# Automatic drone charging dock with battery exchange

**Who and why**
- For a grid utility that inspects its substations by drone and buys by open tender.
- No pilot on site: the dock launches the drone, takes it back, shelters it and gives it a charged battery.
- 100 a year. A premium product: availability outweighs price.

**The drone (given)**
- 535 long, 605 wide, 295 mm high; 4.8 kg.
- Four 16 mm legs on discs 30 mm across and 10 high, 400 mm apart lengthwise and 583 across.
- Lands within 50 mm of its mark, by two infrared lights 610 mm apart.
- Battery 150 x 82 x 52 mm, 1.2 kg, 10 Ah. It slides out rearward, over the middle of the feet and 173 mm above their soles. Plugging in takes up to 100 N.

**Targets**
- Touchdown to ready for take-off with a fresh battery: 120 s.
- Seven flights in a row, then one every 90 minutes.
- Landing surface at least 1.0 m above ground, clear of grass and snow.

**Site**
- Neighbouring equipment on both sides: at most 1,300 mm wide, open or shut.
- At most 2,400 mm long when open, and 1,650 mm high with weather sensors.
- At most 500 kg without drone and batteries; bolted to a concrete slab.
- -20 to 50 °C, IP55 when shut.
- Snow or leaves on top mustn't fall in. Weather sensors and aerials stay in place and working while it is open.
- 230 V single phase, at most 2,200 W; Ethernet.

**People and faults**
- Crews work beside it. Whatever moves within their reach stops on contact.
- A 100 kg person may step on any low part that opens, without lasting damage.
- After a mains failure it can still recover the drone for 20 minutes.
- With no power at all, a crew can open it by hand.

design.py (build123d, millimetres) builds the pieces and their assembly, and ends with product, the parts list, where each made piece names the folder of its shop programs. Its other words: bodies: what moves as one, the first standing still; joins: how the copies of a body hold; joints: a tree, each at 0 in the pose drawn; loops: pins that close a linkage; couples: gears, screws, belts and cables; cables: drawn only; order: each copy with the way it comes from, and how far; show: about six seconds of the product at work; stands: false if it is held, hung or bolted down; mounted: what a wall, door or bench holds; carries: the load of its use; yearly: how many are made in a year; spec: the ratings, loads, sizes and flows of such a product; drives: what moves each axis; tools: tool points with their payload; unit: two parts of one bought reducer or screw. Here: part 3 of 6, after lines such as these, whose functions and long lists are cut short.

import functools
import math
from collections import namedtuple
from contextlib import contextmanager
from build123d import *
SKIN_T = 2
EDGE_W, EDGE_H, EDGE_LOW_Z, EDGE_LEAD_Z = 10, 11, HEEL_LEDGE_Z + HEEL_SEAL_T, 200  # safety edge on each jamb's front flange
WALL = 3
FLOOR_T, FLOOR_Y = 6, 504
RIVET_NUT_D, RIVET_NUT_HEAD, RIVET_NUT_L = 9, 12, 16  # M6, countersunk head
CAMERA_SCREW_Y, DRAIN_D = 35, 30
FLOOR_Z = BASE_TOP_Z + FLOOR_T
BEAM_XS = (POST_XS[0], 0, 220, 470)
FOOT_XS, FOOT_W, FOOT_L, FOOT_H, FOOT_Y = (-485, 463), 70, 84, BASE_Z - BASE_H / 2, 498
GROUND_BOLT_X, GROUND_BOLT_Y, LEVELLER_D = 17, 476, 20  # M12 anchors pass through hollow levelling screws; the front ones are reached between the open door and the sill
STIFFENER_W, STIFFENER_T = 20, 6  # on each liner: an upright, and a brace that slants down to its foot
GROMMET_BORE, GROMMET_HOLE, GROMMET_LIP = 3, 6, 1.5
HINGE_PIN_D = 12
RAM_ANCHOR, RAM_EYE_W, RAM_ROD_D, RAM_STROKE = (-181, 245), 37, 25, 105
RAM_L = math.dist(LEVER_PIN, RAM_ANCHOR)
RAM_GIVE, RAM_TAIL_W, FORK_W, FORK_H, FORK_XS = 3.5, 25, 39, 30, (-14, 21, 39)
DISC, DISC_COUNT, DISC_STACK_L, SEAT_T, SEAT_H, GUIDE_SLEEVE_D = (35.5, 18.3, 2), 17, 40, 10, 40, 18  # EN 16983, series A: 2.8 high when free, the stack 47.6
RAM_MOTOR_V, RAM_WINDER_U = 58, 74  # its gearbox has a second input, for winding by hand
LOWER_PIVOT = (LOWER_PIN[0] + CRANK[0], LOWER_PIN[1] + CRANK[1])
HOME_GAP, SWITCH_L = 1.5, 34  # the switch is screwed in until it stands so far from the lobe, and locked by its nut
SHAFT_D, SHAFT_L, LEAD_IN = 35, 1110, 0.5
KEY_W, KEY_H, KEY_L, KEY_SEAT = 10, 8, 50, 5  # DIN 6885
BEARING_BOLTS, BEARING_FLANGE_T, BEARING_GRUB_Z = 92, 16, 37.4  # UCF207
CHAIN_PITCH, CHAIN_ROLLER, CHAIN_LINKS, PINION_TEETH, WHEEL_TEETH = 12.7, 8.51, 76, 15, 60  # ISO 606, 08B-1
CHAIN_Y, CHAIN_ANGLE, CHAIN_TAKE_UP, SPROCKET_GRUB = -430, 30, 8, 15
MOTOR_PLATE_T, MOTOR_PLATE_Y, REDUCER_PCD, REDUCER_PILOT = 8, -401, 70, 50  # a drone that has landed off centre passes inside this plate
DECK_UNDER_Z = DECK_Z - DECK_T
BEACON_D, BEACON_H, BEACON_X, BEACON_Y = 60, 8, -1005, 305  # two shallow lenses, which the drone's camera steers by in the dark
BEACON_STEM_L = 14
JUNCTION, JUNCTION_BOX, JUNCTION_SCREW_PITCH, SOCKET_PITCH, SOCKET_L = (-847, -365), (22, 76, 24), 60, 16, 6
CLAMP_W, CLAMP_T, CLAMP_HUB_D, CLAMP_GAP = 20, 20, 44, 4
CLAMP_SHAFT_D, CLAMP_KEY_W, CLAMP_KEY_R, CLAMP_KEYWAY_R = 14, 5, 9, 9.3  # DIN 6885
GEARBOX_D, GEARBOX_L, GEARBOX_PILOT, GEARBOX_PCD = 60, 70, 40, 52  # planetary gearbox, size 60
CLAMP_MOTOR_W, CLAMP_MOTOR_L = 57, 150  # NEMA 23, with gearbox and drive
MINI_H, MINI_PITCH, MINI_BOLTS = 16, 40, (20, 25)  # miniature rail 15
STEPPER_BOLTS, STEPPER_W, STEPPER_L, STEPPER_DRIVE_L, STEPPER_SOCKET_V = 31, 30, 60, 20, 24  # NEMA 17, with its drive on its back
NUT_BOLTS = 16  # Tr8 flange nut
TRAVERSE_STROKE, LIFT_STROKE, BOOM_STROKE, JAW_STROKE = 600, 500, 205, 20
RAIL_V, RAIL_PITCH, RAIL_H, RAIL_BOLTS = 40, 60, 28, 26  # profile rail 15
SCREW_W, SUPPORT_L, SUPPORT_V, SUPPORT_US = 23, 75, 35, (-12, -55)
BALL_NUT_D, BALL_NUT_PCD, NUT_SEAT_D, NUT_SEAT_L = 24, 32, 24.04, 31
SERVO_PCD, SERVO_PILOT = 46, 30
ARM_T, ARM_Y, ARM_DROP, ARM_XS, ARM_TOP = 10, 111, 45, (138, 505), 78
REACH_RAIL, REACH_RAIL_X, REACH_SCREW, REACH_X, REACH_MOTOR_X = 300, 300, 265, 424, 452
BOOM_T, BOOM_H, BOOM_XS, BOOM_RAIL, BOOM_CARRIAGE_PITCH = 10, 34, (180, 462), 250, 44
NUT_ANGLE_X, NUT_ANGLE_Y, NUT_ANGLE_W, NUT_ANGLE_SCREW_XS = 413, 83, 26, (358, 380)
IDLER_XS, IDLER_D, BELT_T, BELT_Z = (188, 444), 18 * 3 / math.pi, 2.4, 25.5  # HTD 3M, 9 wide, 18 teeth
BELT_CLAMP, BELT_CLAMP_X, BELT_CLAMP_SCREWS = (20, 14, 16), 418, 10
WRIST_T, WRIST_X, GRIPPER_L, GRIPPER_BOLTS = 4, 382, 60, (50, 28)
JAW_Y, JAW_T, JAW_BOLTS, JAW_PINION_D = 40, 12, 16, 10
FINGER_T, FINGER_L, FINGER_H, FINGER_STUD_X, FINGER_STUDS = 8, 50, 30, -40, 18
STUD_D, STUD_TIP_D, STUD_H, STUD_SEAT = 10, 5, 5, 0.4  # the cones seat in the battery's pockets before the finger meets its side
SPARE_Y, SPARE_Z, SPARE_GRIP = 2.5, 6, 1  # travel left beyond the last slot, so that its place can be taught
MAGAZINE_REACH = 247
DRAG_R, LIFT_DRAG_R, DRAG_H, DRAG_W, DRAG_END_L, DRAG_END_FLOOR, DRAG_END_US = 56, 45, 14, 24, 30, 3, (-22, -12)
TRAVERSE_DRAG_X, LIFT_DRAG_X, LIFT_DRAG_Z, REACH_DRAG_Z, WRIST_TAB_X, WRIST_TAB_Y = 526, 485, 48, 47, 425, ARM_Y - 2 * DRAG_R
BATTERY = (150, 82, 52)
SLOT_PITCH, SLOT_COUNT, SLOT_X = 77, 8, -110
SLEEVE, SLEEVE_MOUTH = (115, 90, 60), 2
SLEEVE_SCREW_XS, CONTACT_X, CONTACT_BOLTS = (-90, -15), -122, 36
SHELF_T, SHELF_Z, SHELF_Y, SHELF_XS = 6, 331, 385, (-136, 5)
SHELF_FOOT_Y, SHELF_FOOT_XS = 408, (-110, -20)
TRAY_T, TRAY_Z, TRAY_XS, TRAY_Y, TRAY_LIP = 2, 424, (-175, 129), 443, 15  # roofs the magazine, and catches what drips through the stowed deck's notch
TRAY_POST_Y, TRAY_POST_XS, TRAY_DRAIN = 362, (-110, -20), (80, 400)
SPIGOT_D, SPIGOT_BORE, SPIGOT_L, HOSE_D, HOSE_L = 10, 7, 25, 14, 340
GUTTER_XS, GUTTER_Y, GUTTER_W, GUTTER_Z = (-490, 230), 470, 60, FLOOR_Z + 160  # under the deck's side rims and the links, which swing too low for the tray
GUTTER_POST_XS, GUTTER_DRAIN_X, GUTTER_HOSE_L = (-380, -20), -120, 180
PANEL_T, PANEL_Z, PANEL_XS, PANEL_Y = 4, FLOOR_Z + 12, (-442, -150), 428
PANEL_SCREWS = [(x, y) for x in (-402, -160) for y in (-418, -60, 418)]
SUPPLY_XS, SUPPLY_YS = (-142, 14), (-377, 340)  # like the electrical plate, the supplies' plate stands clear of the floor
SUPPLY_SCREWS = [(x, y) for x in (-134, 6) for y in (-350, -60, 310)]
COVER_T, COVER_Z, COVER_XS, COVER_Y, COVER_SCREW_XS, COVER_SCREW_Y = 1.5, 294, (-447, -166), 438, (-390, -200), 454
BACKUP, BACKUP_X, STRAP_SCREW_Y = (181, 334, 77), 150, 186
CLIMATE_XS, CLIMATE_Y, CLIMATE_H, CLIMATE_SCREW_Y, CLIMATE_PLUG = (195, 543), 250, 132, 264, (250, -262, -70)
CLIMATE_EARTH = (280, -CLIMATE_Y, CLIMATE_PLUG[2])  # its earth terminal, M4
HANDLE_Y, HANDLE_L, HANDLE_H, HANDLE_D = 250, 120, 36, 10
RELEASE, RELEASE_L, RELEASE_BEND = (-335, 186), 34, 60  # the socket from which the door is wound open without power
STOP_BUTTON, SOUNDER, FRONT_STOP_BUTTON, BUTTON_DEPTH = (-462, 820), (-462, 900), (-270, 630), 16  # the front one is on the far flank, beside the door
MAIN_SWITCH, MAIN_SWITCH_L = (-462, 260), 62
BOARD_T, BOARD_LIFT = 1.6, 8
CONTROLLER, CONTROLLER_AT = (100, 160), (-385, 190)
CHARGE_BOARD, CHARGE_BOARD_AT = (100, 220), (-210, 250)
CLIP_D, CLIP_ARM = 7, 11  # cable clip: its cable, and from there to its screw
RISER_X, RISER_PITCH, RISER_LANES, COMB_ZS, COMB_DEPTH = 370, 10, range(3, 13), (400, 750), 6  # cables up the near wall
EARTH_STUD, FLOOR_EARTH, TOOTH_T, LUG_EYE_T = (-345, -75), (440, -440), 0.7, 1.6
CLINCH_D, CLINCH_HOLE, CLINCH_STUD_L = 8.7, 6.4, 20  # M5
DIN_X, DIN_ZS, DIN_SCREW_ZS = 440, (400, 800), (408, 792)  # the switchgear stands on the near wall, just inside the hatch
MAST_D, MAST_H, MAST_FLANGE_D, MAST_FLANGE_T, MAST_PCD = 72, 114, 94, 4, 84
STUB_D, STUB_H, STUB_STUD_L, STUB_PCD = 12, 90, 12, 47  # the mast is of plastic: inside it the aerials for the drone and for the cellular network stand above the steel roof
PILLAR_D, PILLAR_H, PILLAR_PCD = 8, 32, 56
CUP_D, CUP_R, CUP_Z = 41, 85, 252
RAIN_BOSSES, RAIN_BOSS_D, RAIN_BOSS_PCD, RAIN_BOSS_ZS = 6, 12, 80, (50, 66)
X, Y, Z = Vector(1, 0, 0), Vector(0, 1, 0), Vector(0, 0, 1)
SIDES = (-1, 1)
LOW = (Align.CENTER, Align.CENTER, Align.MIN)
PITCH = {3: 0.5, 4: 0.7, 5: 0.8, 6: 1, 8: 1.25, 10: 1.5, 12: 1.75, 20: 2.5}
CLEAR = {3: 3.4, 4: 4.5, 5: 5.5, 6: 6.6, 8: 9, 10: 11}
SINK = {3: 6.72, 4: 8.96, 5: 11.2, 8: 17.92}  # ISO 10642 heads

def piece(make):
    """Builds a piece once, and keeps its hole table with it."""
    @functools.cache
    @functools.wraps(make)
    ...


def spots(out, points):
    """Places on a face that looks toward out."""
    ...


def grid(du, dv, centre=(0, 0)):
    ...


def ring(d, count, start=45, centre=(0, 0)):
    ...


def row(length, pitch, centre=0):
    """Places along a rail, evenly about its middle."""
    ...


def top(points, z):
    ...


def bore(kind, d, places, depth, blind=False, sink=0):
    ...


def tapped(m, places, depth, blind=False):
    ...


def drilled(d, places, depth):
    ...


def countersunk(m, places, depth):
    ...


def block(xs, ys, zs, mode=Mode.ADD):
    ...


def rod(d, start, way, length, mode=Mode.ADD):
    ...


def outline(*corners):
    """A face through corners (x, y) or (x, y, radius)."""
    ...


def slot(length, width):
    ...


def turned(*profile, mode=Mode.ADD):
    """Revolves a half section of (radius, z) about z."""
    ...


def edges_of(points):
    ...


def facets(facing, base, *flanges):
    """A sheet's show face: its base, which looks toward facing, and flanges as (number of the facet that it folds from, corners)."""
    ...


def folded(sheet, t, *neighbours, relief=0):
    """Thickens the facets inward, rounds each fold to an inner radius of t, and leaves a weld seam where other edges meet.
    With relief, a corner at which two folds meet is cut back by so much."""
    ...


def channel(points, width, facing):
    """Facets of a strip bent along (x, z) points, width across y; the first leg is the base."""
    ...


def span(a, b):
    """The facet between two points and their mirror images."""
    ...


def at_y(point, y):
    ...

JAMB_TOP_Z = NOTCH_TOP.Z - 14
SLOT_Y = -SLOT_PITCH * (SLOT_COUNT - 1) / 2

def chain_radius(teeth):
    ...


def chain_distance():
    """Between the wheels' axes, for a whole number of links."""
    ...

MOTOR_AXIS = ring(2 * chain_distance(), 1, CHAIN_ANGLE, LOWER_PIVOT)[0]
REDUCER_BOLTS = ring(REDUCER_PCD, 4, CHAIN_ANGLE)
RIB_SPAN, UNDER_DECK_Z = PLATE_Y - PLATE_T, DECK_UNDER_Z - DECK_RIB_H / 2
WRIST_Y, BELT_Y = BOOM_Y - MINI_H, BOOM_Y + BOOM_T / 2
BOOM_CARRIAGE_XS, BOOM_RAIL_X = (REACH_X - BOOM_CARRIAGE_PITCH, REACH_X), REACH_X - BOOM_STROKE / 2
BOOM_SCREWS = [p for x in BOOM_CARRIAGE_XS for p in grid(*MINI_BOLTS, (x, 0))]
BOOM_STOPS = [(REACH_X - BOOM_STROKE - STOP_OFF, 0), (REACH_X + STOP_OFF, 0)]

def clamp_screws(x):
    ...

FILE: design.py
@piece
def make_boom():
    """Drawn like the arm. The idlers stand on its upper edge, and the nut's angle hangs from its lower one."""
    with BuildPart() as boom:
        with BuildSketch(), Locations((sum(BOOM_XS) / 2, 0)):
            RectangleRounded(BOOM_XS[1] - BOOM_XS[0], BOOM_H, 2)
        extrude(amount=-BOOM_T)
        drilled(CLEAR[3], top(BOOM_SCREWS, 0), BOOM_T)
        tapped(3, top([(x, 0) for x in row(BOOM_RAIL, MINI_PITCH, BOOM_RAIL_X)], 0), BOOM_T)
        tapped(5, top(BOOM_STOPS, 0), BOOM_T)
        tapped(5, spots(Y, [(x, BOOM_H / 2, -BOOM_T / 2) for x in IDLER_XS]), 9, blind=True)
        tapped(4, spots(-Y, [(x, -BOOM_H / 2, -BOOM_T / 2) for x in NUT_ANGLE_SCREW_XS]), 8, blind=True)
    return boom.part


NUT_ANGLE_SCREWS = spots(-Z, [(x, BELT_Y - NUT_ANGLE_Y, -BOOM_H / 2 - WRIST_T) for x in NUT_ANGLE_SCREW_XS])


@piece
def make_nut_angle():
    """Drawn in x, and z from the gripper's axis."""
    y = ARM_Y - STEPPER_W - NUT_ANGLE_Y
    with BuildPart() as angle:
        folded(channel([(NUT_ANGLE_SCREW_XS[0] - 8, -BOOM_H / 2), (NUT_ANGLE_X, -BOOM_H / 2), (NUT_ANGLE_X, -ARM_DROP - 15)], NUT_ANGLE_W, Z), WRIST_T)
        drilled(CLEAR[4], NUT_ANGLE_SCREWS, WRIST_T)
        drilled(10.5, spots(X, [(NUT_ANGLE_X, y, -ARM_DROP)]), WRIST_T)
        tapped(3, spots(X, [(NUT_ANGLE_X, y, s * NUT_BOLTS / 2 - ARM_DROP) for s in SIDES]), WRIST_T)
    return angle.part


@piece
def make_wrist():
    """About the gripper's axis: one leg lies on the carriage and carries the belts' clamp, the other carries the gripper and a tab for the chain's end."""
    low, high, back, ear = REACH_DRAG_Z - DRAG_W / 2, REACH_DRAG_Z + DRAG_W / 2, REACH_X + 18, BELT_Z + BELT_CLAMP[1] / 2
    face = [(WRIST_X, y, z) for y, z in ((WRIST_Y, 21), (45, 21), (25, high), (WRIST_TAB_Y, high), (WRIST_TAB_Y, 21), (-36, 21), (-36, -21), (WRIST_Y, -21))]
    leg = [(x, WRIST_Y, z) for x, z in ((WRIST_X, 21), (WRIST_X + 14, 21), (BELT_CLAMP_X - BELT_CLAMP[0] / 2, ear), (back, ear), (back, -21), (WRIST_X, -21))]
    tab = [(x, WRIST_TAB_Y, z) for x, z in ((WRIST_X, high), (WRIST_TAB_X, high), (WRIST_TAB_X, low), (WRIST_X, low))]
    with BuildPart() as wrist:
        folded(facets(-X, face, (0, leg), (0, tab)), WRIST_T)
        tapped(3, spots(-Y, [(WRIST_TAB_X + u, WRIST_TAB_Y, REACH_DRAG_Z) for u in DRAG_END_US]), WRIST_T)
        drilled(CLEAR[3], spots(-Y, [(x, WRIST_Y - WRIST_T, z) for x, z in grid(*MINI_BOLTS, (REACH_X, 0)) + clamp_screws(BELT_CLAMP_X)]), WRIST_T)
        drilled(CLEAR[4], spots(-X, [(WRIST_X, y, z) for y, z in grid(*GRIPPER_BOLTS)]), WRIST_T)
    return wrist.part


FINGER_FACE_Y = BATTERY[1] / 2 + JAW_STROKE - SPARE_GRIP - JAW_Y
STUD_X = WRIST_X - GRIPPER_L - JAW_T + FINGER_STUD_X  # with the reach drawn in
LATCH = STUD_X - MAGAZINE_REACH - SLOT_X  # from a battery's nose to its pockets
FINGER_STUD_SPOTS = spots(-Y, [(FINGER_STUD_X, FINGER_FACE_Y, s * FINGER_STUDS / 2) for s in SIDES])


@piece
def make_finger():
    """Its root lies on the jaw at x = 0. Two cones seat in the battery's latch pockets without play: they free it, pull it and keep it level."""
    inner = FINGER_FACE_Y
    with BuildPart() as finger:
        extrude(outline((0, -10), (-FINGER_T, -10), (-FINGER_T, inner, 5.5), (2 - FINGER_L, inner), (-FINGER_L, inner + 2), (-FINGER_L, inner + FINGER_T),
                        (0, inner + FINGER_T, 4)), FINGER_H / 2, both=True)
        tapped(4, FINGER_STUD_SPOTS, FINGER_T)
        drilled(CLEAR[4], spots(-X, [(-FINGER_T, 0, s * JAW_BOLTS / 2) for s in SIDES]), FINGER_T)
    return finger.part


# ---- Magazine and electrical bay
SLOTS = [(SLOT_Y + k * SLOT_PITCH, SIDES[k % 2]) for k in range(SLOT_COUNT)]  # y, and below or above the shelf
TRAY_POSTS = [(x, s * TRAY_POST_Y) for x in TRAY_POST_XS for s in SIDES]
GUTTER_POSTS = [(x, s * GUTTER_Y) for s in SIDES for x in GUTTER_POST_XS]
SLEEVE_CORNER = 1  # radius at the foot of its flared mouth


@piece
def make_shelf():
    z, front, rear = SHELF_Z + SHELF_T / 2, *SHELF_XS
    legs = [[(front, s * SHELF_Y, z), (rear, s * SHELF_Y, z), (rear, s * SHELF_Y, FLOOR_Z + SHELF_T), (front, s * SHELF_Y, FLOOR_Z + SHELF_T)] for s in SIDES]
    feet = [[(x, s * y, FLOOR_Z + SHELF_T) for x, y in ((front, SHELF_Y), (rear, SHELF_Y), (rear, SHELF_FOOT_Y + 14), (front, SHELF_FOOT_Y + 14))] for s in SIDES]
    with BuildPart() as shelf:
        folded(facets(Z, span((front, SHELF_Y, z), (rear, SHELF_Y, z)), (0, legs[0]), (0, legs[1]), (1, feet[0]), (2, feet[1])), SHELF_T)
        for x, y in [(x, s * SHELF_FOOT_Y) for x in SHELF_FOOT_XS for s in SIDES]:
            rod(7, (x, y, FLOOR_Z), Z, SHELF_T, Mode.SUBTRACT)
        tapped(3, top([(x, y) for x in SLEEVE_SCREW_XS for y, _ in SLOTS], z), SHELF_T)
        tapped(3, top([(CONTACT_X, y + s * CONTACT_BOLTS / 2) for y, _ in SLOTS for s in SIDES], z), SHELF_T)
        tapped(5, top(TRAY_POSTS, z), SHELF_T)
    return shelf.part


def pan(xs, y, z, posts, drain):
    """Its corners are welded tight."""
    corners = [(xs[0], -y), (xs[1], -y), (xs[1], y), (xs[0], y)]
    lips = [(0, [(*a, z), (*b, z), (*b, z + TRAY_LIP), (*a, z + TRAY_LIP)]) for a, b in edges_of(corners)]
    with BuildPart() as tray:
        folded(facets(-Z, [(*c, z) for c in corners], *lips), TRAY_T, relief=2)
        drilled(CLEAR[5], top(posts, z + TRAY_T), TRAY_T)
        drilled(SPIGOT_BORE, top([drain], z + TRAY_T), TRAY_T)
    return tray.part


@piece
def make_drip_tray():
    """It stands on the magazine's shelf, deep in the bay, and overlaps a gutter on each side."""
    return pan(TRAY_XS, TRAY_Y, TRAY_Z, TRAY_POSTS, TRAY_DRAIN)


@piece
def make_gutter():
    return pan(GUTTER_XS, GUTTER_W / 2, GUTTER_Z, [(x, 0) for x in GUTTER_POST_XS], (GUTTER_DRAIN_X, 0))


@piece
def make_drain_spigot():
    with BuildPart() as spigot:
        rod(SPIGOT_D, (0, 0, 0), Z, SPIGOT_L)
        rod(SPIGOT_BORE, (0, 0, 0), Z, SPIGOT_L, Mode.SUBTRACT)
    return spigot.part


@piece
def make_sleeve():
    """Guides one battery; it lies along x on z = 0."""
    length, w, h = SLEEVE
    with BuildPart() as sleeve:
        block((SLOT_X, SLOT_X + length), (-w / 2, w / 2), (0, h))
        block((SLOT_X, SLOT_X + length), (WALL - w / 2, w / 2 - WALL), (WALL, h - WALL), Mode.SUBTRACT)
        for flare in (0, SLEEVE_MOUTH):
            with BuildSketch(Plane.YZ.offset(SLOT_X + length - SLEEVE_MOUTH + flare)), Locations((0, h / 2)):
                RectangleRounded(w - 2 * (WALL - flare), h - 2 * (WALL - flare), SLEEVE_CORNER + flare)
        loft(mode=Mode.SUBTRACT)
        drilled(10, top([(x, 0) for x in SLEEVE_SCREW_XS], h), WALL)  # for the countersink and the driver
        countersunk(3, top([(x, 0) for x in SLEEVE_SCREW_XS], WALL), WALL)
    return sleeve.part


# Bought units that are screwed down by two ears: length in x and y, height, place
PANEL_UNITS = {"Control supply": (124, 225, 41, (-278, -250)), "Platform drive": (40, 100, 140, (-188, -345)), "Traverse drive": (40, 70, 110, (-188, -228)),
               "Lift drive": (40, 70, 110, (-188, -124)), "Ram drive": (70, 80, 40, (-400, 350)), "Radio": (70, 90, 30, (-300, 345))}
SUPPLY_UNITS = {"Charger": (68, 244, 39, (-65, 200)), "Motor supply": (115, 215, 50, (-65, -60)), "Mission computer": (110, 160, 60, (-65, -283))}


def unit_screws(name):
    _, length, _, (x, y) = {**PANEL_UNITS, **SUPPLY_UNITS}[name]
    return [(x, y + s * (length / 2 + 7)) for s in SIDES]


def board_screws(size, centre=(0, 0)):
    """At the corners, and at the middle of a long board."""
    return grid(size[0] - 10, size[1] - 10, centre) + ring(size[0] - 10, 2, 0, centre) * (size[1] > 200)


BOARD_STANDOFFS = board_screws(CONTROLLER, CONTROLLER_AT) + board_screws(CHARGE_BOARD, CHARGE_BOARD_AT)


@piece
def make_electrical_plate():
    front, rear = PANEL_XS
    notch = RAM_ANCHOR[0] - 128
    with BuildPart() as plate:
        with BuildSketch():
            add(outline((front, -PANEL_Y, 4), (rear, -PANEL_Y, 4), (rear, -40, 4), (notch, -40, 8), (notch, 40, 8), (rear, 40, 4), (rear, PANEL_Y, 4), (front, PANEL_Y, 4)))
            with Locations(*PANEL_SCREWS):
                Circle(CLEAR[5] / 2, mode=Mode.SUBTRACT)
        extrude(amount=-PANEL_T)
        tapped(4, top([p for name in PANEL_UNITS for p in unit_screws(name)] + [EARTH_STUD], 0), PANEL_T)
        tapped(3, top(BOARD_STANDOFFS, 0), PANEL_T)
    return plate.part


@piece
def make_supply_plate():
    with BuildPart() as plate:
        with BuildSketch():
            with Locations((sum(SUPPLY_XS) / 2, sum(SUPPLY_YS) / 2)):
                RectangleRounded(SUPPLY_XS[1] - SUPPLY_XS[0], SUPPLY_YS[1] - SUPPLY_YS[0], 4)
            with Locations(*SUPPLY_SCREWS):
                Circle(CLEAR[5] / 2, mode=Mode.SUBTRACT)
        extrude(amount=-PANEL_T)
        tapped(4, top([p for name in SUPPLY_UNITS for p in unit_screws(name)], 0), PANEL_T)
    return plate.part


@piece
def make_bay_cover():
    """Open toward the magazine, where the cables leave."""
    front, rear = COVER_XS
    low = FLOOR_Z + COVER_T
    walls = [[(front, s * COVER_Y, COVER_Z), (rear, s * COVER_Y, COVER_Z), (rear, s * COVER_Y, low), (front, s * COVER_Y, low)] for s in SIDES]
    feet = [[(x, s * y, low) for x, y in ((front, COVER_Y), (rear, COVER_Y), (rear, COVER_SCREW_Y + 10), (front, COVER_SCREW_Y + 10))] for s in SIDES]
    with BuildPart() as cover:
        folded(facets(Z, span((front, COVER_Y, COVER_Z), (rear, COVER_Y, COVER_Z)), (0, walls[0]), (0, walls[1]), (1, feet[0]), (2, feet[1]),
                      (0, span((front, COVER_Y, COVER_Z), (front, COVER_Y, PANEL_Z)))), COVER_T)
        block((front, front + COVER_T), (-32, 32), (PANEL_Z, 215), Mode.SUBTRACT)  # the ram's way
        for x, y in [(x, s * COVER_SCREW_Y) for x in COVER_SCREW_XS for s in SIDES]:
            rod(6, (x, y, FLOOR_Z), Z, COVER_T, Mode.SUBTRACT)
    return cover.part


@piece
def make_battery_strap():
    """Two legs screw to the floor; two lips keep the pack from sliding."""
    x, y, z, end = BACKUP[0] / 2 + SKIN_T + 0.2, BACKUP[1] / 2 + SKIN_T + 0.2, BACKUP[2] + SKIN_T, STRAP_SCREW_Y + 12
    legs = [[(-x + 6, s * y, z), (x - 6, s * y, z), (x - 6, s * y, SKIN_T), (-x + 6, s * y, SKIN_T)] for s in SIDES]
    feet = [[(-x + 6, s * y, SKIN_T), (x - 6, s * y, SKIN_T), (x - 6, s * end, SKIN_T), (-x + 6, s * end, SKIN_T)] for s in SIDES]
    lips = [(0, span((s * x, y - 6, z), (s * x, y - 6, z - 18))) for s in SIDES]
    with BuildPart() as strap:
        folded(facets(Z, span((-x, y, z), (x, y, z)), (0, legs[0]), (0, legs[1]), (1, feet[0]), (2, feet[1]), *lips), SKIN_T)
        for s in SIDES:
            rod(7, (0, s * STRAP_SCREW_Y, 0), Z, SKIN_T, Mode.SUBTRACT)
    return strap.part


def bare_board(size):
    with BuildPart() as board:
        with BuildSketch():
            Rectangle(*size)
            with Locations(*board_screws(size)):
                Circle(1.6, mode=Mode.SUBTRACT)
        extrude(amount=BOARD_T)
    return board.part


@piece
def make_controller_board():
    return bare_board(CONTROLLER)


@piece
def make_charge_board():
    return bare_board(CHARGE_BOARD)


# ---- Bought parts
HEAD_D = {"ISO4762": {3: 5.5, 4: 7, 5: 8.5, 6: 10, 8: 13, 10: 16}, "ISO7380": {3: 5.7, 4: 7.6, 5: 9.5, 6: 10.5}, "ISO10642": SINK}


def hexagon(af, z, height, mode=Mode.ADD):
    with BuildSketch(Plane.XY.offset(z), mode=Mode.PRIVATE) as shape:
        RegularPolygon(af / 2, 6, major_radius=False)
    extrude(shape.sketch, height, mode=mode)


def threaded(m, places, depth):
    bore("thread", m, places, depth)


def threads_of(part):
    return [{"male": False, "d": h["d"], "pitch": PITCH[h["d"]], "from": h["at"], "to": h["at"] - h["out"] * h["depth"]} for h in part.holes if h["kind"] == "thread"]


def thread(male, d, pitch, start, end):
    return [{"male": male, "d": d, "pitch": pitch, "from": [0, 0, start], "to": [0, 0, end]}]


@piece
def make_screw(standard, d, length):
    r = HEAD_D.get(standard, {d: d})[d] / 2
    head = {"ISO4762": [(0, d), (r - 0.1 * d, d), (r, 0.9 * d), (r, 0), (d / 2, 0)], "ISO7380": [(0, 0.55 * d), (0.38 * d, 0.55 * d), (0.8 * r, 0.32 * d), (r, 0.08 * d), (r, 0), (d / 2, 0)],
            "ISO10642": [(0, 0), (r, 0), (d / 2, d / 2 - r)], "ISO4026": [(0, 0), (r, 0)]}[standard]
    with BuildPart() as screw:
        turned(*head, (d / 2, 0.1 * d - length), (0.4 * d, -length), (0, -length))
        hexagon((0.8 if standard == "ISO4762" else 0.5 if standard == "ISO4026" else 0.62) * d, head[0][1], -0.35 * d, Mode.SUBTRACT)
    return screw.part


@piece
def make_hexagon_bolt(d, length, af, height):
    with BuildPart() as bolt:
        hexagon(af, 0, height)
        turned((0, 0), (d / 2, 0), (d / 2, 0.1 * d - length), (0.4 * d, -length), (0, -length))
    return bolt.part


@piece
def make_rivet_nut():
    """Drawn before it is set; its head lies flush with z = 0."""
    r, head = RIVET_NUT_D / 2, RIVET_NUT_HEAD / 2
    with BuildPart() as nut:
        turned((3.6, 0), (head, 0), (r, r - head), (r, -RIVET_NUT_L), (3, -RIVET_NUT_L), (3, -RIVET_NUT_L / 2), (3.6, -RIVET_NUT_L / 2))
    return nut.part


@piece
def make_clinch_nut():
    with BuildPart() as nut:
        turned((2.5, 2), (CLINCH_D / 2, 2), (CLINCH_D / 2, 0), (CLINCH_HOLE / 2, 0), (CLINCH_HOLE / 2, -0.9), (2.5, -0.9))
    return nut.part


@piece
def make_pin(d, length):
    with BuildPart() as pin:
        Cylinder(d / 2, length, align=LOW)
        chamfer(pin.edges().filter_by(GeomType.CIRCLE), 0.6)
    return pin.part


@piece
def make_levelling_screw():
    """Hollow, for an M12 anchor; it stands on z = 0."""
    with BuildPart() as screw:
        rod(LEVELLER_D, (0, 0, 0), Z, FOOT_H + 5)
        hexagon(17, FOOT_H + 5, 10)
        rod(13, (0, 0, 0), Z, FOOT_H + 15, Mode.SUBTRACT)
    return screw.part


@piece
def make_handle():
    """Along y, standing on z = 0."""
    high, half = HANDLE_H - HANDLE_D / 2, HANDLE_L / 2
    with BuildPart() as handle:
        with BuildLine(Plane.YZ):
            FilletPolyline((-half, 0), (-half, high), (half, high), (half, 0), radius=HANDLE_D)
        with BuildSketch(), Locations((0, -half)):
            Circle(HANDLE_D / 2)
        sweep()
        threaded(5, spots(-Z, [(0, s * half, 0) for s in SIDES]), 10)
    return handle.part


@piece
def make_safety_edge():
    """Its carrier lies on x = 0; it runs along z."""
    with BuildPart() as edge:
        extrude(outline((0, -EDGE_W / 2), (0, EDGE_W / 2), (-EDGE_H, EDGE_W / 2, 3), (-EDGE_H, -EDGE_W / 2, 3)), JAMB_TOP_Z - EDGE_LOW_Z)
    return edge.part


@piece
def make_chain_end():
    with BuildPart() as end:
        block((-DRAG_END_L, 0), (-DRAG_W / 2, DRAG_W / 2), (0, DRAG_H + 1))
        block((-DRAG_END_L, 0), (3 - DRAG_W / 2, DRAG_W / 2 - 3), (DRAG_END_FLOOR, DRAG_H - 1), Mode.SUBTRACT)
        block((-DRAG_END_L, -6), (3 - DRAG_W / 2, DRAG_W / 2 - 3), (DRAG_END_FLOOR, DRAG_H + 1), Mode.SUBTRACT)
        countersunk(3, top([(u, 0) for u in DRAG_END_US], DRAG_END_FLOOR), DRAG_END_FLOOR)
    return end.part


@piece
def make_finger_stud():
    with BuildPart() as stud:
        turned((0, STUD_H), (STUD_TIP_D / 2, STUD_H), (STUD_D / 2, 0), (2, 0), (2, 1 - FINGER_T), (0, 1 - FINGER_T))
        hexagon(2.5, STUD_H, -2.5, Mode.SUBTRACT)
    return stud.part


@piece
def make_drain_plug():
    """Its funnel lies just below the floor's top, at z = 0."""
    r = DRAIN_D / 2
    with BuildPart() as plug:
        turned((0, -5), (r - 2, -0.5), (r, -0.5), (r, -FLOOR_T - 2), (4, -FLOOR_T - 2), (1, -FLOOR_T - 12), (0, -FLOOR_T - 12))
    return plug.part


@piece
def make_grommet():
    """Its groove takes the sheet that lies below z = 0."""
    inner, groove, rim = GROMMET_BORE / 2, GROMMET_HOLE / 2, GROMMET_HOLE / 2 + GROMMET_LIP
    with BuildPart() as grommet:
        turned((inner, GROMMET_LIP), (rim, GROMMET_LIP), (rim, 0), (groove, 0), (groove, -SKIN_T), (rim, -SKIN_T), (rim, -SKIN_T - GROMMET_LIP), (inner, -SKIN_T - GROMMET_LIP))
    return grommet.part


@piece
def make_cable_comb():
    """Stuck on at z = 0; its cables run along y."""
    length = RISER_PITCH * len(RISER_LANES) + 4
    with BuildPart() as comb:
        block((-length / 2, length / 2), (-10, 10), (0, 2 * COMB_DEPTH))
        for x in row(length + 2, RISER_PITCH):
            rod(8.4, (x, -10, COMB_DEPTH), Y, 20, Mode.SUBTRACT)
            block((x - 1.8, x + 1.8), (-10, 10), (COMB_DEPTH, 2 * COMB_DEPTH), Mode.SUBTRACT)
    return comb.part


@piece
def make_ring(outside, inside, height):
    with BuildPart() as washer:
        turned((inside / 2, 0), (outside / 2, 0), (outside / 2, height), (inside / 2, height))
    return washer.part


@piece
def make_nut(af, d, height):
    with BuildPart() as nut:
        hexagon(af, 0, height)
        rod(d, (0, 0, 0), Z, height, Mode.SUBTRACT)
    return nut.part


@piece
def make_weld_nut(d):
    with BuildPart() as nut:
        turned((d / 2, 0), (2 * d, 0), (2 * d, 1), (0.8 * d, 1), (0.8 * d, d), (d / 2, d))
    return nut.part


@piece
def make_standoff(af, d, height):
    with BuildPart() as standoff:
        hexagon(af, 0, height)
        rod(d, (0, 0, 0), -Z, 2 * d)
        threaded(d, top([(0, 0)], height), 2 * d)
    return standoff.part


@piece
def make_bush(d, length):
    with BuildPart() as bush:
        turned((d / 2, 1), (d / 2 + 4, 1), (d / 2 + 4, 0), (d / 2 + 1, 0), (d / 2 + 1, 1 - length), (d / 2, 1 - length))
    return bush.part


@piece
def make_clip():
    with BuildPart() as clip:
        turned((4.5, 0), (9.25, 0), (9.25, 1.1), (4.5, 1.1))
        extrude(outline((0, -3.8), (10, -5), (10, 5), (0, 3.8)), 1.1, mode=Mode.SUBTRACT)
    return clip.part


@piece
def make_key():
    with BuildPart() as key:
        extrude(slot(KEY_L, KEY_W), KEY_H)
    return key.part


@piece
def make_bearing_housing():
    with BuildPart() as housing:
        extrude(outline(*[(x, y, 12) for x, y in ring(117 * math.sqrt(2), 4)]), BEARING_FLANGE_T)
        turned((0, BEARING_FLANGE_T), (45, BEARING_FLANGE_T), (42, 33), (0, 33))
        turned((0, 0), (32, 0), (32, 9), (36, 9), (36, 29), (32, 29), (32, 33), (0, 33), mode=Mode.SUBTRACT)
        drilled(14, top(grid(BEARING_BOLTS, BEARING_BOLTS), BEARING_FLANGE_T), BEARING_FLANGE_T)
    return housing.part


def bearing_grubs(r):
    """Two, 120 degrees apart and clear of the keyway."""
    return [Plane((x, y, BEARING_GRUB_Z), z_dir=(x, y, 0)).location for x, y in ring(2 * r, 3, 0)[1:]]


@piece
def make_bearing_insert():
    r = SHAFT_D / 2
    with BuildPart() as insert:
        turned((r, 1.5), (23, 1.5), (23, 9.05), (35.97, 9.05), (35.97, 28.95), (23, 28.95), (23, 44.4), (r, 44.4))
        threaded(8, bearing_grubs(23), 6.5)
    return insert.part


def chain_pins():
    """In x and z, once round: lower run from the wheel, pinion, upper run, wheel."""
    big, small, c = chain_radius(WHEEL_TEETH), chain_radius(PINION_TEETH), chain_distance()
    lean = math.degrees(math.asin((big - small) / c))
    run, wrap = math.sqrt(c * c - (big - small) ** 2) / CHAIN_PITCH, PINION_TEETH * (0.5 - lean / 180)
    low, high = CHAIN_ANGLE - 90 + lean, CHAIN_ANGLE + 90 - lean
    on = lambda centre, r, angle: Vector(ring(2 * r, 1, angle, centre)[0])
    return [on(LOWER_PIVOT, big, low) + on((0, 0), k * CHAIN_PITCH, low + 90) if k < run else
            on(MOTOR_AXIS, small, low + (k - run) * 360 / PINION_TEETH) if k < run + wrap else
            on(MOTOR_AXIS, small, high) + on((0, 0), (k - run - wrap) * CHAIN_PITCH, high + 90) if k < 2 * run + wrap else
            on(LOWER_PIVOT, big, high + (k - 2 * run - wrap) * 360 / WHEEL_TEETH) for k in range(CHAIN_LINKS)]


@piece
def make_chain():
    pins = chain_pins()
    links = [Location((p + q) / 2, math.degrees(math.atan2(q.Y - p.Y, q.X - p.X))) for p, q in edges_of(pins)]
    with BuildPart() as chain:
        with BuildSketch(), Locations(*pins):
            Circle(CHAIN_ROLLER / 2)
        extrude(amount=4, both=True)
        for places, z, height in ((links[::2], 3.9, 11.8), (links[1::2], 5.5, 10.4)):
            with BuildSketch(Plane.XY.offset(z), Plane.XY.offset(-z - 1.7)), Locations(*places):
                SlotCenterToCenter(CHAIN_PITCH, height)
            extrude(amount=1.7)
    return chain.part


@piece
def make_sprocket(teeth, centre, hub, length, d, key):
    """Drawn in x and z with its keyway up; the hub points to -z."""
    r, seat = chain_radius(teeth), CHAIN_ROLLER / 2 + 0.1
    pin = min((p - Vector(centre) for p in chain_pins()), key=lambda p: abs(p.length - r))
    with BuildPart() as sprocket:
        with BuildSketch():
            Circle(r + 2.7)
            with PolarLocations(r, teeth, math.degrees(math.atan2(pin.Y, pin.X))):
                Circle(seat, mode=Mode.SUBTRACT)
                add(outline((-1.5, -4), (4, -6.4), (4, 6.4), (-1.5, 4)), mode=Mode.SUBTRACT)
        extrude(amount=3.6, both=True)
        rod(hub, (0, 0, 3.6), -Z, length)
        rod(d, (0, 0, 3.6), -Z, length, Mode.SUBTRACT)
        block((-key / 2, key / 2), (0, d / 2 + min(key / 4 + 1.3, 3.3)), (3.6 - length, 3.6), Mode.SUBTRACT)
        threaded(6, spots(Y, [(0, hub / 2, -SPROCKET_GRUB)]), (hub - d) / 2 - key / 4)
    return sprocket.part


def servo_body(side, start, length):
    """Behind z = start: flange, stator with its corners relieved, encoder cap and two plugs."""
    block((-side / 2, side / 2), (-side / 2, side / 2), (start - 5, start))
    with BuildSketch(Plane.XY.offset(start - 5), mode=Mode.PRIVATE) as section:
        Rectangle(side, side)
        with Locations(*grid(side, side)):
            Circle(side / 4, mode=Mode.SUBTRACT)
    extrude(section.sketch, 25 - length)
    rod(side - 4, (0, 0, start - length + 20), -Z, 20)
    for z in (start - length + 12, start - length + 34):
        block((side / 2 - 4, side / 2 + 9), (-7, 7), (z - 8, z + 8))


def rotor_room(d):
    rod(d + 0.06, (0, 0, 5), -Z, 15, Mode.SUBTRACT)
    rod(d + 8.06, (0, 0, -10), -Z, 20, Mode.SUBTRACT)


def rotor(d, length):
    turned((0, length), (d / 2 - 0.5, length), (d / 2, length - 0.5), (d / 2, -10.03), (d / 2 + 4, -10.03), (d / 2 + 4, -29.97), (0, -29.97))


@piece
def make_geared_servo():
    with BuildPart() as drive:
        turned((0, 3), (REDUCER_PILOT / 2, 3), (REDUCER_PILOT / 2, 0), (40, 0), (40, -78), (32, -82), (32, -112), (0, -112))
        servo_body(60, -112, 150)
        rotor_room(20)
        threaded(6, top(REDUCER_BOLTS, 0), 12)
    return drive.part


@piece
def make_geared_servo_shaft():
    with BuildPart() as shaft:
        rotor(20, 40)
        block((-3, 3), (0, 12.5), (10, 38))
    return shaft.part


@piece
def make_servo(length):
    with BuildPart() as servo:
        servo_body(40, 0, length)
        rod(SERVO_PILOT, (0, 0, 0), Z, 2.5)
        rotor_room(8)
        drilled(CLEAR[4], top(ring(SERVO_PCD, 2), 0), 5)
    return servo.part


@piece
def make_motor_shaft(length):
    with BuildPart() as shaft:
        rotor(8, length)
    return shaft.part


@piece
def make_stepper():
    """Behind z = 0: the motor, and on its back the drive with its encoder."""
    with BuildPart() as stepper:
        extrude(outline(*[(x, y, 5) for x, y in ring(42.3 * math.sqrt(2), 4)]), STEPPER_DRIVE_L - STEPPER_L)
        block((-18, 18), (-18, 18), (-STEPPER_L, STEPPER_DRIVE_L - STEPPER_L))
        rod(22, (0, 0, 0), Z, 2)
        rotor_room(8)
        threaded(3, top(grid(STEPPER_BOLTS, STEPPER_BOLTS), 0), 4.5)
        rod(8, (0, -STEPPER_SOCKET_V, STEPPER_DRIVE_L / 2 - STEPPER_L), Y, 2 * STEPPER_SOCKET_V)  # M8 sockets, in and out
    return stepper.part


def clamp_socket(side):
    return CLAMP_MOTOR_W / 2 + SOCKET_L, side * SOCKET_PITCH / 2, STEPPER_DRIVE_L / 2 - CLAMP_MOTOR_L


@piece
def make_geared_stepper():
    """Behind z = 0: gearbox, motor and drive."""
    with BuildPart() as stepper:
        turned((0, 3), (GEARBOX_PILOT / 2, 3), (GEARBOX_PILOT / 2, 0), (GEARBOX_D / 2, 0), (GEARBOX_D / 2, -GEARBOX_L), (0, -GEARBOX_L))
        extrude(Pos(0, 0, -GEARBOX_L) * outline(*[(x, y, 5) for x, y in ring(CLAMP_MOTOR_W * math.sqrt(2), 4)]), GEARBOX_L - CLAMP_MOTOR_L)
        for s in SIDES:  # M8 sockets, in and out
            rod(8, clamp_socket(s), -X, SOCKET_L)
        rotor_room(20)
        threaded(5, top(ring(GEARBOX_PCD, 4), 0), 12)
    return stepper.part


@piece
def make_geared_stepper_shaft():
    """The arm stops on its shoulder."""
    shoulder, r = STIFFENER_T + CLAMP_GAP, CLAMP_SHAFT_D / 2
    with BuildPart() as shaft:
        rotor(20, shoulder)
        turned((0, shoulder), (r, shoulder), (r, shoulder + CLAMP_T - LEAD_IN), (r - LEAD_IN, shoulder + CLAMP_T), (0, shoulder + CLAMP_T))
        block((0, CLAMP_KEY_R), (-CLAMP_KEY_W / 2, CLAMP_KEY_W / 2), (shoulder + 2, shoulder + CLAMP_T - 2))
    return shaft.part


@piece
def make_lead_nut():
    with BuildPart() as nut:
        turned((4.03, 3.5), (11, 3.5), (11, 0), (5.1, 0), (5.1, -11.5), (4.03, -11.5))
        drilled(3.5, top(ring(NUT_BOLTS, 4, 0), 3.5), 3.5)
    return nut.part


# Profile rails: width, height, hole, counterbore, its depth, pitch; carriage: height, gap, width, length, holes, thread, its depth
GUIDES = {"mini": ((15, 10, 3.5, 6, 4.5, MINI_PITCH), (MINI_H, 4, 32, 42.1, MINI_BOLTS, 3, 4.5)),
          "15": ((15, 15, 4.5, 7.5, 5.3, RAIL_PITCH), (RAIL_H, 4.3, 34, 61.4, (RAIL_BOLTS, RAIL_BOLTS), 4, 5))}


def rail_bar(size, length, play=0.0, mode=Mode.ADD):
    w, h = GUIDES[size][0][0] / 2 + play, GUIDES[size][0][1]
    half = [(w, 0), (w, 0.45 * h), (w - 1.2, 0.58 * h), (w - 1.2, 0.68 * h), (w, 0.8 * h), (w, h + play)]
    extrude(Plane.YZ * outline(*half, *[(-y, z) for y, z in half[::-1]]), length / 2, both=True, mode=mode)


@piece
def make_rail(size, length):
    _, h, hole, head, deep, pitch = GUIDES[size][0]
    with BuildPart() as rail:
        rail_bar(size, length)
        with Locations(*[(x, 0, h) for x in row(length, pitch)]):
            CounterBoreHole(hole / 2, head / 2, deep)
    return rail.part


@piece
def make_carriage(size):
    h, gap, w, length, bolts, m, deep = GUIDES[size][1]
    with BuildPart() as carriage:
        block((-0.32 * length, 0.32 * length), (-w / 2, w / 2), (gap, h))
        block((-length / 2, length / 2), (0.5 - w / 2, w / 2 - 0.5), (gap, h - 0.6))
        rail_bar(size, length, 0.05, Mode.SUBTRACT)
        threaded(m, top(grid(*bolts), h), deep)
    return carriage.part


@piece
def make_ball_screw(stroke):
    end = stroke + 90
    with BuildPart() as screw:
        turned((0, -49), (4, -49), (4, -32), (5, -32), (5, 0.03), (6, 0.03), (6, end), (4, end), (4, end + 12), (0, end + 12))
    return screw.part

@piece
def make_ball_nut():
    with BuildPart() as nut:
        turned((6.03, 10), (20, 10), (20, 0), (BALL_NUT_D / 2, 0), (BALL_NUT_D / 2, -30), (6.03, -30))
        block((-15, 15), (-20, 20), (-30, 10), Mode.INTERSECT)
        drilled(CLEAR[4], top(ring(BALL_NUT_PCD, 4), 10), 10)
    return nut.part


@piece
def make_fixed_support():
    """A pair of angular-contact bearings, a window for the coupling and the motor's flange."""
    with BuildPart() as support:
        block((-SUPPORT_L, 0), (-24, 24), (0, SCREW_W + 20))
        block((8 - SUPPORT_L, -24), (-18, 18), (7, 2 * SCREW_W), Mode.SUBTRACT)
        block((8 - SUPPORT_L, -24), (-24, 24), (20, 2 * SCREW_W), Mode.SUBTRACT)
        block((10 - SUPPORT_L, 0), (-SUPPORT_V - 8, SUPPORT_V + 8), (0, 7))
        rod(10.04, (0, 0, SCREW_W), -X, 24, Mode.SUBTRACT)
        rod(SERVO_PILOT + 0.04, (-SUPPORT_L, 0, SCREW_W), X, 8, Mode.SUBTRACT)
        drilled(CLEAR[5], top([(u, s * SUPPORT_V) for u in SUPPORT_US for s in SIDES], 7), 7)
        threaded(4, spots(-X, [(-SUPPORT_L, v, w) for v, w in ring(SERVO_PCD, 4, centre=(0, SCREW_W))]), 8)
    return support.part


@piece
def make_end_support():
    with BuildPart() as support:
        block((-9.5, 9.5), (-17, 17), (0, SCREW_W + 15))
        block((-9.5, 9.5), (-SUPPORT_V - 8, SUPPORT_V + 8), (0, 7))
        rod(8.04, (-9.5, 0, SCREW_W), X, 19, Mode.SUBTRACT)
        drilled(CLEAR[5], top([(0, s * SUPPORT_V) for s in SIDES], 7), 7)
    return support.part


@piece
def make_coupling():
    with BuildPart() as coupling:
        turned((4, 0), (12.5, 0), (12.5, 10), (11.5, 10), (11.5, 20), (12.5, 20), (12.5, 30), (4, 30))
        for z in (0, 20):
            block((-0.5, 0.5), (0, 13), (z, z + 10), Mode.SUBTRACT)
            rod(6, (3.5, 8, z + 5), X, 10, Mode.SUBTRACT)
            rod(CLEAR[3], (0, 8, z + 5), X, 4, Mode.SUBTRACT)
            threaded(3, spots(X, [(-0.5, 8, z + 5)]), 10)
    return coupling.part


@piece
def make_gripper():
    """Its back lies on x = 0."""
    with BuildPart() as gripper:
        block((-GRIPPER_L, 0), (-55, 55), (-20, 20))
        block((-GRIPPER_L, 4 - GRIPPER_L), (-55, 55), (-6.05, 6.05), Mode.SUBTRACT)
        block((4 - GRIPPER_L, 10 - GRIPPER_L), (-55, 55), (-10.05, 10.05), Mode.SUBTRACT)
        rod(4.05, (10 - GRIPPER_L, 0, 0), X, 8.05, Mode.SUBTRACT)
        threaded(4, spots(X, [(0, y, z) for y, z in grid(*GRIPPER_BOLTS)]), 8)
    return gripper.part


@piece
def make_jaw_pinion():
    with BuildPart() as pinion:
        rod(JAW_PINION_D, (4.05 - GRIPPER_L, 0, 0), X, 5.9)
        rod(4, (9.95 - GRIPPER_L, 0, 0), X, 8)
    return pinion.part


@piece
def make_jaw():
    with BuildPart() as jaw:
        block((-JAW_T, -0.05), (-12, 12), (-15, 15))
        block((-0.05, 4.05), (-12, 12), (-6, 6))
        block((4.05, 9.95), (-12, 12), (0, 10))
        block((4.05, 9.95), (-50, 12), (JAW_PINION_D / 2 + 0.05, 10))
        threaded(4, spots(-X, [(-JAW_T, 0, s * JAW_BOLTS / 2) for s in SIDES]), 10)
    return jaw.part


@piece
def make_ram():
    """Along x from its rear eye."""
    with BuildPart() as ram:
        rod(FORK_H, (0, -RAM_TAIL_W / 2, 0), Y, RAM_TAIL_W)
        block((0, 22), (-RAM_TAIL_W / 2, RAM_TAIL_W / 2), (-FORK_H / 2, FORK_H / 2))
        block((22, RAM_L - 52), (-19.5, 19.5), (-24, 24))
        block((84, 134), (0, 92), (-33, 33))
        rod(63, (134, RAM_MOTOR_V, 0), X, 110)
        rod(16, (RAM_WINDER_U, RAM_MOTOR_V, 0), X, 10)
        rod(RAM_ROD_D + 0.1, (60, 0, 0), X, RAM_L, Mode.SUBTRACT)
        rod(HINGE_PIN_D + 0.05, (0, -20, 0), Y, 40, Mode.SUBTRACT)
    return ram.part


@piece
def make_ram_rod():
    with BuildPart() as push:
        rod(RAM_ROD_D, (70, 0, 0), X, RAM_L - 70)
        rod(RAM_ROD_D + 2, (RAM_L, -RAM_EYE_W / 2, 0), Y, RAM_EYE_W)
        rod(HINGE_PIN_D + 2, (RAM_L, -20, 0), Y, 40, Mode.SUBTRACT)
    return push.part


@piece
def make_disc_spring():
    """As it sits in the stack, its outer rim on z = 0."""
    (outside, inside, t), h = DISC, DISC_STACK_L / DISC_COUNT
    with BuildPart() as spring:
        turned((outside / 2, 0), (outside / 2, t), (inside / 2, h), (inside / 2, h - t))
    return spring.part


@piece
def make_release_socket():
    """The flexible shaft's outer end: under a locking cap it has a hexagon for a crank or a cordless driver."""
    with BuildPart() as release:
        turned((0, -RELEASE_L), (6, -RELEASE_L), (6, -14), (11, -14), (11, 0), (15, 0), (15, 3), (14, 3), (14, 16, 2), (0, 16))
        block((-0.8, 0.8), (-4, 4), (10, 16), Mode.SUBTRACT)  # for its key
    return release.part


@piece
def make_idler():
    """On its own stud, which screws in to z = 0. Its teeth and bearings aren't drawn"""
    r, middle = (IDLER_D - BELT_T) / 2, BELT_Z - BOOM_H / 2
    with BuildPart() as idler:
        turned((0, -8), (2.5, -8), (2.5, 0), (4.5, 0), (4.5, middle - 6), (10, middle - 6), (10, middle - 5), (r, middle - 5), (r, middle + 5), (10, middle + 5),
               (10, middle + 6), (0, middle + 6))
        hexagon(4, middle + 6, -3, Mode.SUBTRACT)
    return idler.part


@piece
def make_belt_clamp():
    """Takes one belt's end from each side."""
    (length, w, h), belt = BELT_CLAMP, MINI_H + (BOOM_T - IDLER_D) / 2
    with BuildPart() as clamp:
        Box(length, w, h, align=LOW)
        block((-length / 2, length / 2), (-4.7, 4.7), (belt - BELT_T / 2, belt + BELT_T / 2), Mode.SUBTRACT)
        threaded(3, spots(-Z, [(s * BELT_CLAMP_SCREWS / 2, 0, 0) for s in SIDES]), 8)
    return clamp.part


@piece
def make_battery():
    length, w, h = BATTERY
    with BuildPart() as battery:
        extrude(Plane.YZ * outline((-w / 2, 0, 5), (w / 2, 0, 5), (w / 2, h, 5), (-w / 2, h, 5)), length)
        chamfer(battery.faces().sort_by(Axis.X)[0].edges(), 3)  # leads into the sleeve
        extrude(Plane.YZ * outline((-8, h / 2 - 7), (8, h / 2 - 7), (13, h / 2 + 7), (-13, h / 2 + 7)), 9, mode=Mode.SUBTRACT)  # its contacts, keyed
        for s in SIDES:
            with Locations(*spots(Y * s, [(LATCH, s * (w / 2 + STUD_SEAT), (h + k * FINGER_STUDS) / 2) for k in SIDES])):
                Cone(STUD_TIP_D / 2 - 0.5, STUD_D / 2, STUD_H + 1, align=(Align.CENTER, Align.CENTER, Align.MAX), mode=Mode.SUBTRACT)
    return battery.part


@piece
def make_contact(side):
    """The keyed nose of the one that hangs under the shelf is turned over, so that every battery lies upright."""
    with BuildPart() as contact:
        block((-12, 12), (-13, 13), (0, 42))
        block((-12, 12), (-24, 24), (0, 4))
        extrude(Plane.YZ.offset(12) * outline(*[(y, SLEEVE[2] / 2 + side * z) for y, z in ((-7.5, -5.5), (7.5, -5.5), (11.5, 5.5), (-11.5, 5.5))]), 8)
        drilled(CLEAR[3], top([(0, s * CONTACT_BOLTS / 2) for s in SIDES], 4), 4)
    return contact.part


@piece
def make_unit(name):
    """A cased unit with two ears, cooling slots and a terminal strip."""
    w, length, h, _ = {**PANEL_UNITS, **SUPPLY_UNITS}[name]
    with BuildPart() as unit:
        block((-w / 2, w / 2), (-length / 2, length / 2), (0, h - 8))
        block((-w / 2 + 4, w / 2 - 4), (-length / 2 - 14, length / 2 + 14), (0, 2))
        block((-8, 8), (8 - length / 2, length / 2 - 8), (h - 8, h))
        with Locations((0, 0, h - 8)), GridLocations(w / 2 + 8, (length - 16) / 5, 2, 5):
            Box(w / 2 - 14, 3, 2, mode=Mode.SUBTRACT)
        drilled(CLEAR[4], top([(0, s * (length / 2 + 7)) for s in SIDES], 2), 2)
    return unit.part


@piece
def make_din_rail():  # EN 60715, 35 x 7.5
    half = [(13.5, 0), (13.5, 6.5), (17.5, 6.5), (17.5, 7.5), (12.5, 7.5), (12.5, 1)]
    with BuildPart() as rail:
        extrude(Plane.XZ * outline(*half, *[(-x, z) for x, z in half[::-1]]), (DIN_ZS[1] - DIN_ZS[0]) / 2, both=True)
        drilled(CLEAR[5], top([(0, z - sum(DIN_ZS) / 2) for z in DIN_SCREW_ZS], 1), 1)
    return rail.part


@piece
def make_din_unit(width, height):
    with BuildPart() as unit:
        block((-42, 42), (-width / 2, width / 2), (5, height - 18))
        block((-22.5, 22.5), (-width / 2, width / 2), (height - 18, height))
        block((-17.5, 17.5), (-width / 2, width / 2), (6.4, 7.5), Mode.SUBTRACT)
        block((-17, 17), (-width / 2, width / 2), (5, 6.4), Mode.SUBTRACT)
    return unit.part


@piece
def make_backup_battery():
    length, w, h = BACKUP
    with BuildPart() as battery:
        Box(length, w, h, align=LOW)
        fillet(battery.edges().group_by(Axis.Z)[-1], 3)
        for s in SIDES:
            rod(12, (length / 2, s * 55, h / 2), X, 6)
    return battery.part


@piece
def make_climate_unit():
    front, rear = CLIMATE_XS
    with BuildPart() as unit:
        block(CLIMATE_XS, (-CLIMATE_Y, CLIMATE_Y), (-CLIMATE_H, 0))
        block((front, rear - 40), (-CLIMATE_SCREW_Y - 14, CLIMATE_SCREW_Y + 14), (-3, 0))
        rod(12, CLIMATE_PLUG, Y, 13)
        rod(6.4, CLIMATE_PLUG, Y, 3, Mode.SUBTRACT)
        threaded(4, spots(-Y, [CLIMATE_EARTH]), 10)
        for s in SIDES:  # the two blowers' mouths, and the condenser's
            rod(100, (front, s * 130, -CLIMATE_H / 2), X, 8, Mode.SUBTRACT)
            block((rear - 8, rear), (s * 15, s * 225), (12 - CLIMATE_H, -12), Mode.SUBTRACT)
        drilled(7, top([(x, s * CLIMATE_SCREW_Y) for x in BEAM_XS[2:] for s in SIDES], 0), 3)
    return unit.part


@piece
def make_camera():
    with BuildPart() as camera:
        block((-20, 20), (-45, 45), (0, 3))
        turned((0, 3), (24, 3), (24, 46, 20), (0, 46))
        drilled(7, top([(0, s * CAMERA_SCREW_Y) for s in SIDES], 3), 3)
    return camera.part


@piece
def make_cable_clip(m):
    """Its screw stands at the origin, its cable runs along x."""
    with BuildPart() as clip:
        block((-5, 5), (-5, CLIP_ARM), (0, 2))
        rod(CLIP_D + 2.2, (-5, CLIP_ARM, CLIP_D / 2 + 1.1), X, 10)
        rod(CLIP_D + 0.2, (-5, CLIP_ARM, CLIP_D / 2 + 1.1), X, 10, Mode.SUBTRACT)
        drilled(CLEAR[m], top([(0, 0)], 2), 2)
    return clip.part


@piece
def make_junction_box():
    with BuildPart() as box:
        w, length, h = JUNCTION_BOX
        extrude(outline(*[(x, y, 5) for x, y in ((-w / 2, -length / 2), (w / 2, -length / 2), (w / 2, length / 2), (-w / 2, length / 2))]), -h)
        for s in SIDES:
            rod(8, (-w / 2, s * SOCKET_PITCH / 2, UNDER_DECK_Z - DECK_UNDER_Z), -X, SOCKET_L)
        rod(12, (0, 0, -h), -Z, SOCKET_L)
        threaded(3, top([(0, s * JUNCTION_SCREW_PITCH / 2) for s in SIDES], 0), 10)
    return box.part


@piece
def make_beacon():
    """A shallow lens on z = 0; its stem ends in an M8 socket."""
    with BuildPart() as beacon:
        with BuildSketch(Plane.XZ):
            with BuildLine():
                TangentArc((0, BEACON_H), (BEACON_D / 2, 0), tangent=(1, 0))
                Polyline((BEACON_D / 2, 0), (0, 0), (0, BEACON_H))
            make_face()
        revolve(axis=Axis.Z)
        rod(12, (0, 0, 0), -Z, BEACON_STEM_L)
        rod(8, (0, 0, -BEACON_STEM_L), -Z, SOCKET_L)
    return beacon.part


@piece
def make_earth_lug():
    with BuildPart() as lug:
        rod(9, (0, 0, 0), Z, LUG_EYE_T)
        block((0, 20), (-3, 3), (0, LUG_EYE_T))
        block((10, 20), (-3, 3), (0, 6))
        drilled(4.3, top([(0, 0)], LUG_EYE_T), LUG_EYE_T)
    return lug.part


@piece
def make_home_switch():
    """Its face lies on z = 0."""
    with BuildPart() as switch:
        rod(8, (0, 0, 0), Z, SWITCH_L)
    return switch.part


@piece
def make_hatch_switch():
    with BuildPart() as switch:
        rod(8, (0, 0, -9.5), Z, SWITCH_L)
        hexagon(13, 0, 4)
    return switch.part


@piece
def make_gland():
    with BuildPart() as gland:
        hexagon(24, 0, 5)
        turned((0, -10), (10, -10), (10, 5), (11.5, 5), (11.5, 24, 6), (0, 24))
        rod(10, (0, 0, -10), Z, 34, Mode.SUBTRACT)
    return gland.part


@piece
def make_stop_button():
    with BuildPart() as button:
        turned((0, -BUTTON_DEPTH), (10, -BUTTON_DEPTH), (10, -14), (11, -14), (11, 0), (15, 0), (15, 8), (9, 8), (9, 13), (20, 13), (20, 24, 8), (0, 24))
    return button.part


@piece
def make_sounder():
    with BuildPart() as sounder:
        turned((0, -30), (10, -30), (10, -14), (11, -14), (11, 0), (15, 0), (15, 12, 3), (3, 12), (3, 8), (0, 8))
    return sounder.part


@piece
def make_main_switch():
    with BuildPart() as switch:
        block((-24, 24), (-24, 24), (-MAIN_SWITCH_L, 0))
        rod(22, (0, 0, 0), Z, 10)
        block((-4, 4), (-10, 10), (10, 28))
        rod(7, (-4, 0, 21), X, 8, Mode.SUBTRACT)  # for a padlock
    return switch.part


@piece
def make_aerial():
    with BuildPart() as aerial:
        turned((0, -14), (6, -14), (6, 0), (25, 0), (24, 20, 10), (0, 20))
    return aerial.part


@piece
def make_stub_aerial():
    with BuildPart() as aerial:
        turned((0, -STUB_STUD_L), (4, -STUB_STUD_L), (4, 0), (STUB_D / 2, 0), (STUB_D / 2, STUB_H, 4), (0, STUB_H))
    return aerial.part


@piece
def make_rain_sensor():
    with BuildPart() as sensor:
        turned((0, -14), (10, -14), (10, 0), (28, 0), (29, 3), (32, 26, 40), (42, 50, 20), (44, 64), (49, 66, 3), (52, 72, 6), (49, 79, 5), (43, 81), (41, 85, 3), (12, 91, 60), (0, 91))
        for x, y in ring(RAIN_BOSS_PCD, RAIN_BOSSES, 0):  # bosses of the cap's screws
            rod(RAIN_BOSS_D, (x, y, RAIN_BOSS_ZS[0]), Z, RAIN_BOSS_ZS[1] - RAIN_BOSS_ZS[0])
    return sensor.part


WIND_Z = MAST_H + PILLAR_H
WIND_HUB_Z = CUP_Z - 38 - WIND_Z


@piece
def make_wind_sensor():
    with BuildPart() as sensor:
        turned((0, -22), (8, -22), (8, -16), (17, -16), (17, 0), (34, 0), (34, 5), (15.5, 5), (15.5, WIND_HUB_Z + 8), (4, WIND_HUB_Z + 8), (4, WIND_HUB_Z + 20),
               (8, WIND_HUB_Z + 20), (8, WIND_HUB_Z + 26), (0, WIND_HUB_Z + 26))
        drilled(CLEAR[4], top(ring(PILLAR_PCD, 4, 0), 5), 5)
    return sensor.part


@piece
def make_wind_cups():
    z = CUP_Z - WIND_Z - WIND_HUB_Z
    with BuildPart() as cups:
        turned((16.5, 0), (22, 0, 3), (22, z + 2, 1), (0, z + 2), (0, 26.05), (8.05, 26.05), (8.05, 19.95), (4.05, 19.95), (4.05, 9), (16.5, 9))
        rod(3, (0, -CUP_R, z), Y, 2 * CUP_R)
        for s in SIDES:
            with Locations(Location((s * 1.5, s * CUP_R, z), (0, -90 * s, 0))):
                Sphere(CUP_D / 2, 0, 90, align=None)
                Sphere(CUP_D / 2 - 1.5, 0, 90, align=None, mode=Mode.SUBTRACT)
    return cups.part


# ---- The build: every copy's place, body and step, in the order of assembly
# Set screws and all screws on moving bodies go in with medium-strength thread locker, and screws in the outer skin with sealant; neither is drawn
PLACES, BODIES, JOINS, ORDER = {}, {"frame": []}, [], [[]]
SCREW_NAMES = {"ISO4762": "Cap screw", "ISO7380": "Button screw", "ISO10642": "Countersunk screw", "ISO4026": "Set screw"}
SCREWS = {}


def place(name, where, body="frame"):
    PLACES.setdefault(name, []).append(where)
    BODIES.setdefault(body, []).append(copy := f"{name}-{len(PLACES[name])}")
    return copy


def step(copies, way=Z, travel=100, **more):
    ORDER[-1].append({"put": copies, **(more or {"from": way, "travel": travel})})
    return copies


def put(name, where, body="frame", way=None, travel=100, **more):
    """One step of one or more copies; they come along their own z unless a way is given."""
    where = where if isinstance(where, list) else [where]
    copies = step([place(name, w, body) for w in where], way or Plane(where[0]).z_dir, travel, **more)
    return copies if len(copies) > 1 else copies[0]


@contextmanager
def group(name, way=Z, travel=100, **more):
    ORDER.append([])
    yield
    steps = ORDER.pop()
    ORDER[-1].append({"group": name, "steps": steps})
    step(["@" + name], way, travel, **more)


def join(how, first, *others):
    JOINS.extend([first, other, how] for other in others)


def screws(standard, d, length, where, body="frame", on=Location(), via=()):
    SCREWS[name := f"{SCREW_NAMES[standard]} M{d}x{length}"] = f"{standard} M{d}x{length}"
    where = [on * w for w in where]
    return put(name, where, body, travel=length + 4, **({"path": [Plane(where[0]).z_dir * (length + 4), *via]} if via else {}))


cap, button, flush, grub = (functools.partial(screws, standard) for standard in SCREW_NAMES)


def earthed(d, length, where, on=Location(), via=()):
    """A cover's screws: under the first, a toothed washer bites through the coat and bonds the cover to the frame."""
    put(f"Toothed washer M{d}", on * where[0], travel=20)
    button(d, length, [where[0] * Pos(0, 0, TOOTH_T), *where[1:]], on=on, via=via)


def earth_lug(where, length, body="frame"):
    put("Earth lug", where, body, travel=20)
    button(4, length, top([(0, 0)], LUG_EYE_T), body, where)


def frame(origin, x, z):
    return Plane(Vector(origin), x_dir=x, z_dir=z).location


def upright(y, t, point=(0, 0)):
    """For a plate drawn in x and z, centred on y."""
    return frame(at_y(point, y + t / 2), X, -Y)


def lying(x, y, z):
    """For a tube along x."""
    return frame((x, y, z), Y, X)
